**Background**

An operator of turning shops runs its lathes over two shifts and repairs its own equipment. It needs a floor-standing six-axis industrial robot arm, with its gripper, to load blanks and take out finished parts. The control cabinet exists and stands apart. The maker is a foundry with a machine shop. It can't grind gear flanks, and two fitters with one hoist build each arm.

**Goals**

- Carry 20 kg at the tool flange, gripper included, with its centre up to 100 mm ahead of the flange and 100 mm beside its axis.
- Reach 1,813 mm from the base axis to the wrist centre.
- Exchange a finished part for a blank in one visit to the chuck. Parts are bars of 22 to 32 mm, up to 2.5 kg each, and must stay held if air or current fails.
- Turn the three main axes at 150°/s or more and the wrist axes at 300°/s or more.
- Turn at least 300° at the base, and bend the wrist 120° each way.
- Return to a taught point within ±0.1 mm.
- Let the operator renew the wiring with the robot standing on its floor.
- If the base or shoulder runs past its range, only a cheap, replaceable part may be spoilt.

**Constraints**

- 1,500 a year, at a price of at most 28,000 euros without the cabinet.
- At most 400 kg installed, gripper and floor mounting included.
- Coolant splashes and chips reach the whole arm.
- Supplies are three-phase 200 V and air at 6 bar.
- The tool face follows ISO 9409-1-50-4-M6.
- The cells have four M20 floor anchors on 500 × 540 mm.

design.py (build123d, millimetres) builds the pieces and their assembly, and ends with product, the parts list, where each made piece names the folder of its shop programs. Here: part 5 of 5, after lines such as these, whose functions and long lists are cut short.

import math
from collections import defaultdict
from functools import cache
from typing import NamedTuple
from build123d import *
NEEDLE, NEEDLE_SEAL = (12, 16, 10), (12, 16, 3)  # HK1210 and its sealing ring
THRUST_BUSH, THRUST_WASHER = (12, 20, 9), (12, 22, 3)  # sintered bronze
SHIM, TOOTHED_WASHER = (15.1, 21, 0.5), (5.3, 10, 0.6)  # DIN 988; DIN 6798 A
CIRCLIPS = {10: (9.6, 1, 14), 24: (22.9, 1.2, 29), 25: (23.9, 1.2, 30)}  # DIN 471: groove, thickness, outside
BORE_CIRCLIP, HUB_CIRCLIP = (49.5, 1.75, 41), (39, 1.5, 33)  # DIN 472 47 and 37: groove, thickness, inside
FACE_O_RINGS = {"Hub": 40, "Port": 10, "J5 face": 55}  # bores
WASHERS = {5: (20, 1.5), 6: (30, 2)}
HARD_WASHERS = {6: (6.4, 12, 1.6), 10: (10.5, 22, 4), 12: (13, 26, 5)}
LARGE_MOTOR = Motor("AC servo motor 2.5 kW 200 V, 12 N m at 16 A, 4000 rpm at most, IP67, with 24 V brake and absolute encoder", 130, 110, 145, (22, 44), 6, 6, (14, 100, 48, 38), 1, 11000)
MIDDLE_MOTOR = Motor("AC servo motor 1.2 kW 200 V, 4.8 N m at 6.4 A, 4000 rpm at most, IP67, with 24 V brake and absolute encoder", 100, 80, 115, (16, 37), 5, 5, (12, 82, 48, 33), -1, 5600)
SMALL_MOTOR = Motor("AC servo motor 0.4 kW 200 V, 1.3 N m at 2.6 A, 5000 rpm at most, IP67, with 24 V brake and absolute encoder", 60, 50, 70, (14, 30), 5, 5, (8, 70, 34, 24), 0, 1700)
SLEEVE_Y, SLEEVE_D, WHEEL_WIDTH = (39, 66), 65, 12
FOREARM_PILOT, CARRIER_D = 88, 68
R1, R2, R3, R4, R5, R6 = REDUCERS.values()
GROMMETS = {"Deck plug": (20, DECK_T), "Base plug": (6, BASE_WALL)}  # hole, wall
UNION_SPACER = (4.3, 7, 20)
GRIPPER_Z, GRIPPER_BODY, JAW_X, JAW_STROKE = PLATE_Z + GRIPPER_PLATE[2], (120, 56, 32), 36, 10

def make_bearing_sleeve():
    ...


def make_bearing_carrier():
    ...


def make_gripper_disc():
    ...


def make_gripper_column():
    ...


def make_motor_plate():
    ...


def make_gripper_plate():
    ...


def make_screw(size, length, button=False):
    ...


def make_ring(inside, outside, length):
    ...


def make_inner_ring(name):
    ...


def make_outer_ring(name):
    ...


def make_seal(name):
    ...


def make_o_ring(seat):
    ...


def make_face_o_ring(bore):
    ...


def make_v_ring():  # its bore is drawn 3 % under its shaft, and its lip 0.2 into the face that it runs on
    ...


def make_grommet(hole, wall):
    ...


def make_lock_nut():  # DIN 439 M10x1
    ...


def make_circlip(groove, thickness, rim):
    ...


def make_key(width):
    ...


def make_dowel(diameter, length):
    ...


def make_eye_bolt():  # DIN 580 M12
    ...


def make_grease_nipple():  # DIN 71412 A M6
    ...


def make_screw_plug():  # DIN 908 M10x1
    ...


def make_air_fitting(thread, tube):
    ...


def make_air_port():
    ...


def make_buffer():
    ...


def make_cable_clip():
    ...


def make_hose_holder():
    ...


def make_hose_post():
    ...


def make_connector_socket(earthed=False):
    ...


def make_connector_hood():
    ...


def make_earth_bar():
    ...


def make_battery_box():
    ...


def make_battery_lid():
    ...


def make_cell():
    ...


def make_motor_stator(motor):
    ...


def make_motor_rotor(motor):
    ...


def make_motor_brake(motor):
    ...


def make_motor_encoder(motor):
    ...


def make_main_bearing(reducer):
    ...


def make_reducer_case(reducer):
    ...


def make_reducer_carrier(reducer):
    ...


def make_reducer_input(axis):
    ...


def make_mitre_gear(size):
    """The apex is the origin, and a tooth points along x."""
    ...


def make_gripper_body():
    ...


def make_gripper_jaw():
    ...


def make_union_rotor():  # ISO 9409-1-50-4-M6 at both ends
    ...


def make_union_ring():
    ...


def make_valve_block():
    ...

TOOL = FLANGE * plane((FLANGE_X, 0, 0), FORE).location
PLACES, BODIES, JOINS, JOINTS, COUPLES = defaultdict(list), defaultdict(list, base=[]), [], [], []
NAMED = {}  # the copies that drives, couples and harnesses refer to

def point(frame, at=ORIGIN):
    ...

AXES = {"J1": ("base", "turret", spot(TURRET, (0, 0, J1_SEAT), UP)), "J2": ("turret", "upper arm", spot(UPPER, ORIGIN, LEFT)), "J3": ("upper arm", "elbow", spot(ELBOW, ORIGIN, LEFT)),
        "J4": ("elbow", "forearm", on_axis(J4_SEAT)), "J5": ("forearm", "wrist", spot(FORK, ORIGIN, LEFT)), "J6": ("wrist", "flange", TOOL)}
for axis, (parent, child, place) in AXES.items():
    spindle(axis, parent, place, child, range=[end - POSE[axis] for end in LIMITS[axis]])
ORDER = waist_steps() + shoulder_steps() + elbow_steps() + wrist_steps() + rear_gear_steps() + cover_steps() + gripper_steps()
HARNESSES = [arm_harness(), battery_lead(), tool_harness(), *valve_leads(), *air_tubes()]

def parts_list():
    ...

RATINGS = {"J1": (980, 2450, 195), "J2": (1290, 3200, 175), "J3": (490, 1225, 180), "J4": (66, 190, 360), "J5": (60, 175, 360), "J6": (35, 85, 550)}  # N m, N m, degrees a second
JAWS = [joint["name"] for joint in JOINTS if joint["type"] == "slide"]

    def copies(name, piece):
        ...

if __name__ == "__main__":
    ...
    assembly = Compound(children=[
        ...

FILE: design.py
        *copies("Gripper disc", make_gripper_disc()),  # Gripper disc
        *copies("Gripper column", make_gripper_column()),  # Gripper column
        *copies("Motor plate", make_motor_plate()),  # Motor plate
        *copies("Bearing carrier", make_bearing_carrier()),  # Bearing carrier
        *copies("Bearing sleeve", make_bearing_sleeve()),  # Bearing sleeve
        *copies("Gripper plate", make_gripper_plate()),  # Gripper plate
        *copies("Screw M5x16", make_screw(5, 16)),  # Screw M5x16
        *copies("Screw M10x40", make_screw(10, 40)),  # Screw M10x40
        *copies("Screw M12x40", make_screw(12, 40)),  # Screw M12x40
        *copies("Screw M5x10", make_screw(5, 10)),  # Screw M5x10
        *copies("Screw M5x12", make_screw(5, 12)),  # Screw M5x12
        *copies("Screw M16x40", make_screw(16, 40)),  # Screw M16x40
        *copies("Screw M6x16", make_screw(6, 16)),  # Screw M6x16
        *copies("Screw M10x30", make_screw(10, 30)),  # Screw M10x30
        *copies("Screw M8x25", make_screw(8, 25)),  # Screw M8x25
        *copies("Button screw M5x8", make_screw(5, 8, True)),  # Button screw M5x8
        *copies("Screw M5x25", make_screw(5, 25)),  # Screw M5x25
        *copies("Screw M8x20", make_screw(8, 20)),  # Screw M8x20
        *copies("Screw M5x8", make_screw(5, 8)),  # Screw M5x8
        *copies("Screw M4x16", make_screw(4, 16)),  # Screw M4x16
        *copies("Screw M8x40", make_screw(8, 40)),  # Screw M8x40
        *copies("Screw M6x20", make_screw(6, 20)),  # Screw M6x20
        *copies("Screw M6x40", make_screw(6, 40)),  # Screw M6x40
        *copies("Screw M12x45", make_screw(12, 45)),  # Screw M12x45
        *copies("Screw M6x25", make_screw(6, 25)),  # Screw M6x25
        *copies("Screw M4x12", make_screw(4, 12)),  # Screw M4x12
        *copies("Button screw M5x12", make_screw(5, 12, True)),  # Button screw M5x12
        *copies("Button screw M5x30", make_screw(5, 30, True)),  # Button screw M5x30
        *copies("Screw M4x20", make_screw(4, 20)),  # Screw M4x20
        *copies("Screw M4x8", make_screw(4, 8)),  # Screw M4x8
        *copies("Screw M5x50", make_screw(5, 50)),  # Screw M5x50
        *copies("Screw M4x40", make_screw(4, 40)),  # Screw M4x40
        *copies("Screw M6x55", make_screw(6, 55)),  # Screw M6x55
        *copies("Large motor stator", make_motor_stator(LARGE_MOTOR)),  # Large motor stator
        *copies("Large motor rotor", make_motor_rotor(LARGE_MOTOR)),  # Large motor rotor
        *copies("Large motor brake", make_motor_brake(LARGE_MOTOR)),  # Large motor brake
        *copies("Large motor encoder", make_motor_encoder(LARGE_MOTOR)),  # Large motor encoder
        *copies("Middle motor stator", make_motor_stator(MIDDLE_MOTOR)),  # Middle motor stator
        *copies("Middle motor rotor", make_motor_rotor(MIDDLE_MOTOR)),  # Middle motor rotor
        *copies("Middle motor brake", make_motor_brake(MIDDLE_MOTOR)),  # Middle motor brake
        *copies("Middle motor encoder", make_motor_encoder(MIDDLE_MOTOR)),  # Middle motor encoder
        *copies("Small motor stator", make_motor_stator(SMALL_MOTOR)),  # Small motor stator
        *copies("Small motor rotor", make_motor_rotor(SMALL_MOTOR)),  # Small motor rotor
        *copies("Small motor brake", make_motor_brake(SMALL_MOTOR)),  # Small motor brake
        *copies("Small motor encoder", make_motor_encoder(SMALL_MOTOR)),  # Small motor encoder
        *copies("J1 reducer case", make_reducer_case(R1)),  # J1 reducer case
        *copies("J1 reducer carrier", make_reducer_carrier(R1)),  # J1 reducer carrier
        *copies("J1 reducer input", make_reducer_input("J1")),  # J1 reducer input
        *copies("J1 main bearing", make_main_bearing(R1)),  # J1 main bearing
        *copies("J1 O-ring", make_o_ring(R1.o_ring[0])),  # J1 O-ring
        *copies("J2 reducer case", make_reducer_case(R2)),  # J2 reducer case
        *copies("J2 reducer carrier", make_reducer_carrier(R2)),  # J2 reducer carrier
        *copies("J2 reducer input", make_reducer_input("J2")),  # J2 reducer input
        *copies("J2 main bearing", make_main_bearing(R2)),  # J2 main bearing
        *copies("J2 O-ring", make_o_ring(R2.o_ring[0])),  # J2 O-ring
        *copies("J3 reducer case", make_reducer_case(R3)),  # J3 reducer case
        *copies("J3 reducer carrier", make_reducer_carrier(R3)),  # J3 reducer carrier
        *copies("J3 reducer input", make_reducer_input("J3")),  # J3 reducer input
        *copies("J3 main bearing", make_main_bearing(R3)),  # J3 main bearing
        *copies("J3 O-ring", make_o_ring(R3.o_ring[0])),  # J3 O-ring
        *copies("J4 reducer case", make_reducer_case(R4)),  # J4 reducer case
        *copies("J4 reducer carrier", make_reducer_carrier(R4)),  # J4 reducer carrier
        *copies("J4 reducer input", make_reducer_input("J4")),  # J4 reducer input
        *copies("J4 main bearing", make_main_bearing(R4)),  # J4 main bearing
        *copies("J4 O-ring", make_o_ring(R4.o_ring[0])),  # J4 O-ring
        *copies("J5 reducer case", make_reducer_case(R5)),  # J5 reducer case
        *copies("J5 reducer carrier", make_reducer_carrier(R5)),  # J5 reducer carrier
        *copies("J5 reducer input", make_reducer_input("J5")),  # J5 reducer input
        *copies("J5 main bearing", make_main_bearing(R5)),  # J5 main bearing
        *copies("J5 O-ring", make_o_ring(R5.o_ring[0])),  # J5 O-ring
        *copies("J6 reducer case", make_reducer_case(R6)),  # J6 reducer case
        *copies("J6 reducer carrier", make_reducer_carrier(R6)),  # J6 reducer carrier
        *copies("J6 reducer input", make_reducer_input("J6")),  # J6 reducer input
        *copies("J6 main bearing", make_main_bearing(R6)),  # J6 main bearing
        *copies("J6 O-ring", make_o_ring(R6.o_ring[0])),  # J6 O-ring
        *copies("Bearing 6001 inner ring", make_inner_ring("6001")),  # Bearing 6001 inner ring
        *copies("Bearing 6001 outer ring", make_outer_ring("6001")),  # Bearing 6001 outer ring
        *copies("Bearing 6002 inner ring", make_inner_ring("6002")),  # Bearing 6002 inner ring
        *copies("Bearing 6002 outer ring", make_outer_ring("6002")),  # Bearing 6002 outer ring
        *copies("Bearing 6005 inner ring", make_inner_ring("6005")),  # Bearing 6005 inner ring
        *copies("Bearing 6005 outer ring", make_outer_ring("6005")),  # Bearing 6005 outer ring
        *copies("Bearing 6800 inner ring", make_inner_ring("6800")),  # Bearing 6800 inner ring
        *copies("Bearing 6800 outer ring", make_outer_ring("6800")),  # Bearing 6800 outer ring
        *copies("Bearing 6801 inner ring", make_inner_ring("6801")),  # Bearing 6801 inner ring
        *copies("Bearing 6801 outer ring", make_outer_ring("6801")),  # Bearing 6801 outer ring
        *copies("Bearing 6805 inner ring", make_inner_ring("6805")),  # Bearing 6805 inner ring
        *copies("Bearing 6805 outer ring", make_outer_ring("6805")),  # Bearing 6805 outer ring
        *copies("Bearing 6713 inner ring", make_inner_ring("6713")),  # Bearing 6713 inner ring
        *copies("Bearing 6713 outer ring", make_outer_ring("6713")),  # Bearing 6713 outer ring
        *copies("J1 seal", make_seal("J1")),  # J1 seal
        *copies("J2 seal", make_seal("J2")),  # J2 seal
        *copies("J3 seal", make_seal("J3")),  # J3 seal
        *copies("J5 seal", make_seal("J5")),  # J5 seal
        *copies("Hub seal", make_seal("Hub")),  # Hub seal
        *copies("Wrist seal", make_seal("Wrist")),  # Wrist seal
        *copies("Key 3", make_key(3)),  # Key 3
        *copies("Key 4", make_key(4)),  # Key 4
        *copies("Key 5", make_key(5)),  # Key 5
        *copies("Key 6", make_key(6)),  # Key 6
        *copies("Circlip 10", make_circlip(*CIRCLIPS[10])),  # Circlip 10
        *copies("Circlip 24", make_circlip(*CIRCLIPS[24])),  # Circlip 24
        *copies("Circlip 25", make_circlip(*CIRCLIPS[25])),  # Circlip 25
        *copies("Washer M5", make_ring(5.3, *WASHERS[5])),  # Washer M5
        *copies("Washer M6", make_ring(6.3, *WASHERS[6])),  # Washer M6
        *copies("Hard washer M6", make_ring(*HARD_WASHERS[6])),  # Hard washer M6
        *copies("Hard washer M10", make_ring(*HARD_WASHERS[10])),  # Hard washer M10
        *copies("Hard washer M12", make_ring(*HARD_WASHERS[12])),  # Hard washer M12
        *copies("V-ring", make_v_ring()),  # V-ring
        *copies("Deck plug", make_grommet(*GROMMETS["Deck plug"])),  # Deck plug
        *copies("Base plug", make_grommet(*GROMMETS["Base plug"])),  # Base plug
        *copies("Large mitre gear", make_mitre_gear("Large")),  # Large mitre gear
        *copies("Small mitre gear", make_mitre_gear("Small")),  # Small mitre gear
        *copies("Needle bearing", make_ring(*NEEDLE)),  # Needle bearing
        *copies("Dowel 5x16", make_dowel(5, 16)),  # Dowel 5x16
        *copies("Dowel 6x12", make_dowel(6, 12)),  # Dowel 6x12
        *copies("Eye bolt", make_eye_bolt()),  # Eye bolt
        *copies("Grease nipple", make_grease_nipple()),  # Grease nipple
        *copies("Oil plug", make_screw_plug()),  # Oil plug
        *copies("Buffer", make_buffer()),  # Buffer
        *copies("Cable clip", make_cable_clip()),  # Cable clip
        *copies("Hose post", make_hose_post()),  # Hose post
        *copies("Hose holder", make_hose_holder()),  # Hose holder
        *copies("Connector socket", make_connector_socket()),  # Connector socket
        *copies("Connector hood", make_connector_hood()),  # Connector hood
        *copies("Battery box", make_battery_box()),  # Battery box
        *copies("Battery lid", make_battery_lid()),  # Battery lid
        *copies("Cell", make_cell()),  # Cell
        *copies("Air port", make_air_port()),  # Air port
        *copies("Lock nut", make_lock_nut()),  # Lock nut
        *copies("Bore circlip", make_circlip(*BORE_CIRCLIP)),  # Bore circlip
        *copies("Hub circlip", make_circlip(*HUB_CIRCLIP)),  # Hub circlip
        *copies("Thrust bush", make_ring(*THRUST_BUSH)),  # Thrust bush
        *copies("Axle O-ring", make_o_ring(SLEEVE_D)),  # Axle O-ring
        *copies("Carrier O-ring", make_o_ring(CARRIER_D)),  # Carrier O-ring
        *copies("Hub O-ring", make_face_o_ring(FACE_O_RINGS["Hub"])),  # Hub O-ring
        *copies("Port O-ring", make_face_o_ring(FACE_O_RINGS["Port"])),  # Port O-ring
        *copies("J5 face O-ring", make_face_o_ring(FACE_O_RINGS["J5 face"])),  # J5 face O-ring
        *copies("Shaft seal", make_ring(*NEEDLE_SEAL)),  # Shaft seal
        *copies("Thrust washer", make_ring(*THRUST_WASHER)),  # Thrust washer
        *copies("Shim", make_ring(*SHIM)),  # Shim
        *copies("Toothed washer", make_ring(*TOOTHED_WASHER)),  # Toothed washer
        *copies("Earth bar", make_earth_bar()),  # Earth bar
        *copies("Power socket", make_connector_socket(earthed=True)),  # Power socket
        *copies("Power hood", make_connector_hood()),  # Power hood
        *copies("Air fitting", make_air_fitting(5, 6)),  # Air fitting
        *copies("Union ring", make_union_ring()),  # Union ring
        *copies("Union rotor", make_union_rotor()),  # Union rotor
        *copies("Spacer", make_ring(*UNION_SPACER)),  # Spacer
        *copies("Valve block", make_valve_block()),  # Valve block
        *copies("Gripper body", make_gripper_body()),  # Gripper body
        *copies("Gripper jaw", make_gripper_jaw()),  # Gripper jaw
    ])

    product = {
        "name": "Six-axis industrial robot arm",
        "yearly": 1500,
        "pieces": parts_list(),
        "bodies": dict(BODIES),
        "joins": JOINS,
        "joints": JOINTS,
        "couples": COUPLES,
        # The controller ends the axes' ranges, and its interference check keeps the wrist off the turret. The hard stops of J1 and J2 lie just beyond the ranges.
        "stops": [{"joint": jaw, "at": end, "between": [NAMED[jaw], NAMED[jaw.split()[0]]]} for jaw in JAWS for end in (0, JAW_STROKE)],
        # The J6 motor turns with J4 as well as with J5, and one piston moves both jaws of a gripper
        "drives": [{"joint": axis, "by": [NAMED[f"{axis} stator"], NAMED[f"{axis} rotor"]], "rated": rated, "peak": peak, "speed": speed, "brake": True,
                    **{"J5": {"with": "J4"}, "J6": {"with": "J5"}}.get(axis, {})} for axis, (rated, peak, speed) in RATINGS.items()]
                  + [{"joint": jaw, "by": [NAMED[jaw.split()[0]], NAMED[jaw]], "rated": 300, "peak": 300, "speed": 100} for jaw in JAWS],
        "tools": [{"on": "Tool flange-1", "at": point(TOOL), "payload_kg": 20}],  # the gripper counts toward it
        "harnesses": HARNESSES,
        "order": ORDER,
        "show": [
            {"move": {"J2": 22, "J3": -10, "J5": -12}, "seconds": 0.9},
            {"move": {"blank jaw 1": JAW_STROKE, "blank jaw 2": JAW_STROKE}, "seconds": 0.3},
            {"move": {"J1": -70, "J2": 8, "J3": -22, "J5": 14}, "seconds": 1.1},
            {"move": {"J2": 66, "J3": -72, "J4": 60, "J5": -60, "J6": 50}, "seconds": 1.2},
            {"move": {"J6": -130, "part jaw 1": JAW_STROKE, "part jaw 2": JAW_STROKE}, "seconds": 0.8},
            {"move": {"blank jaw 1": 0, "blank jaw 2": 0}, "seconds": 0.3},
            {"move": dict.fromkeys([*AXES, *JAWS], 0), "seconds": 1.5},
        ],
        "stands": False,
        "mounted": ["Floor plate-1"],  # on four M20 anchors
        "spec": {"volts": 200, "grams": 312000},  # the arm's 250 kg, 56 kg of floor plate and 6 kg of gripper
    }
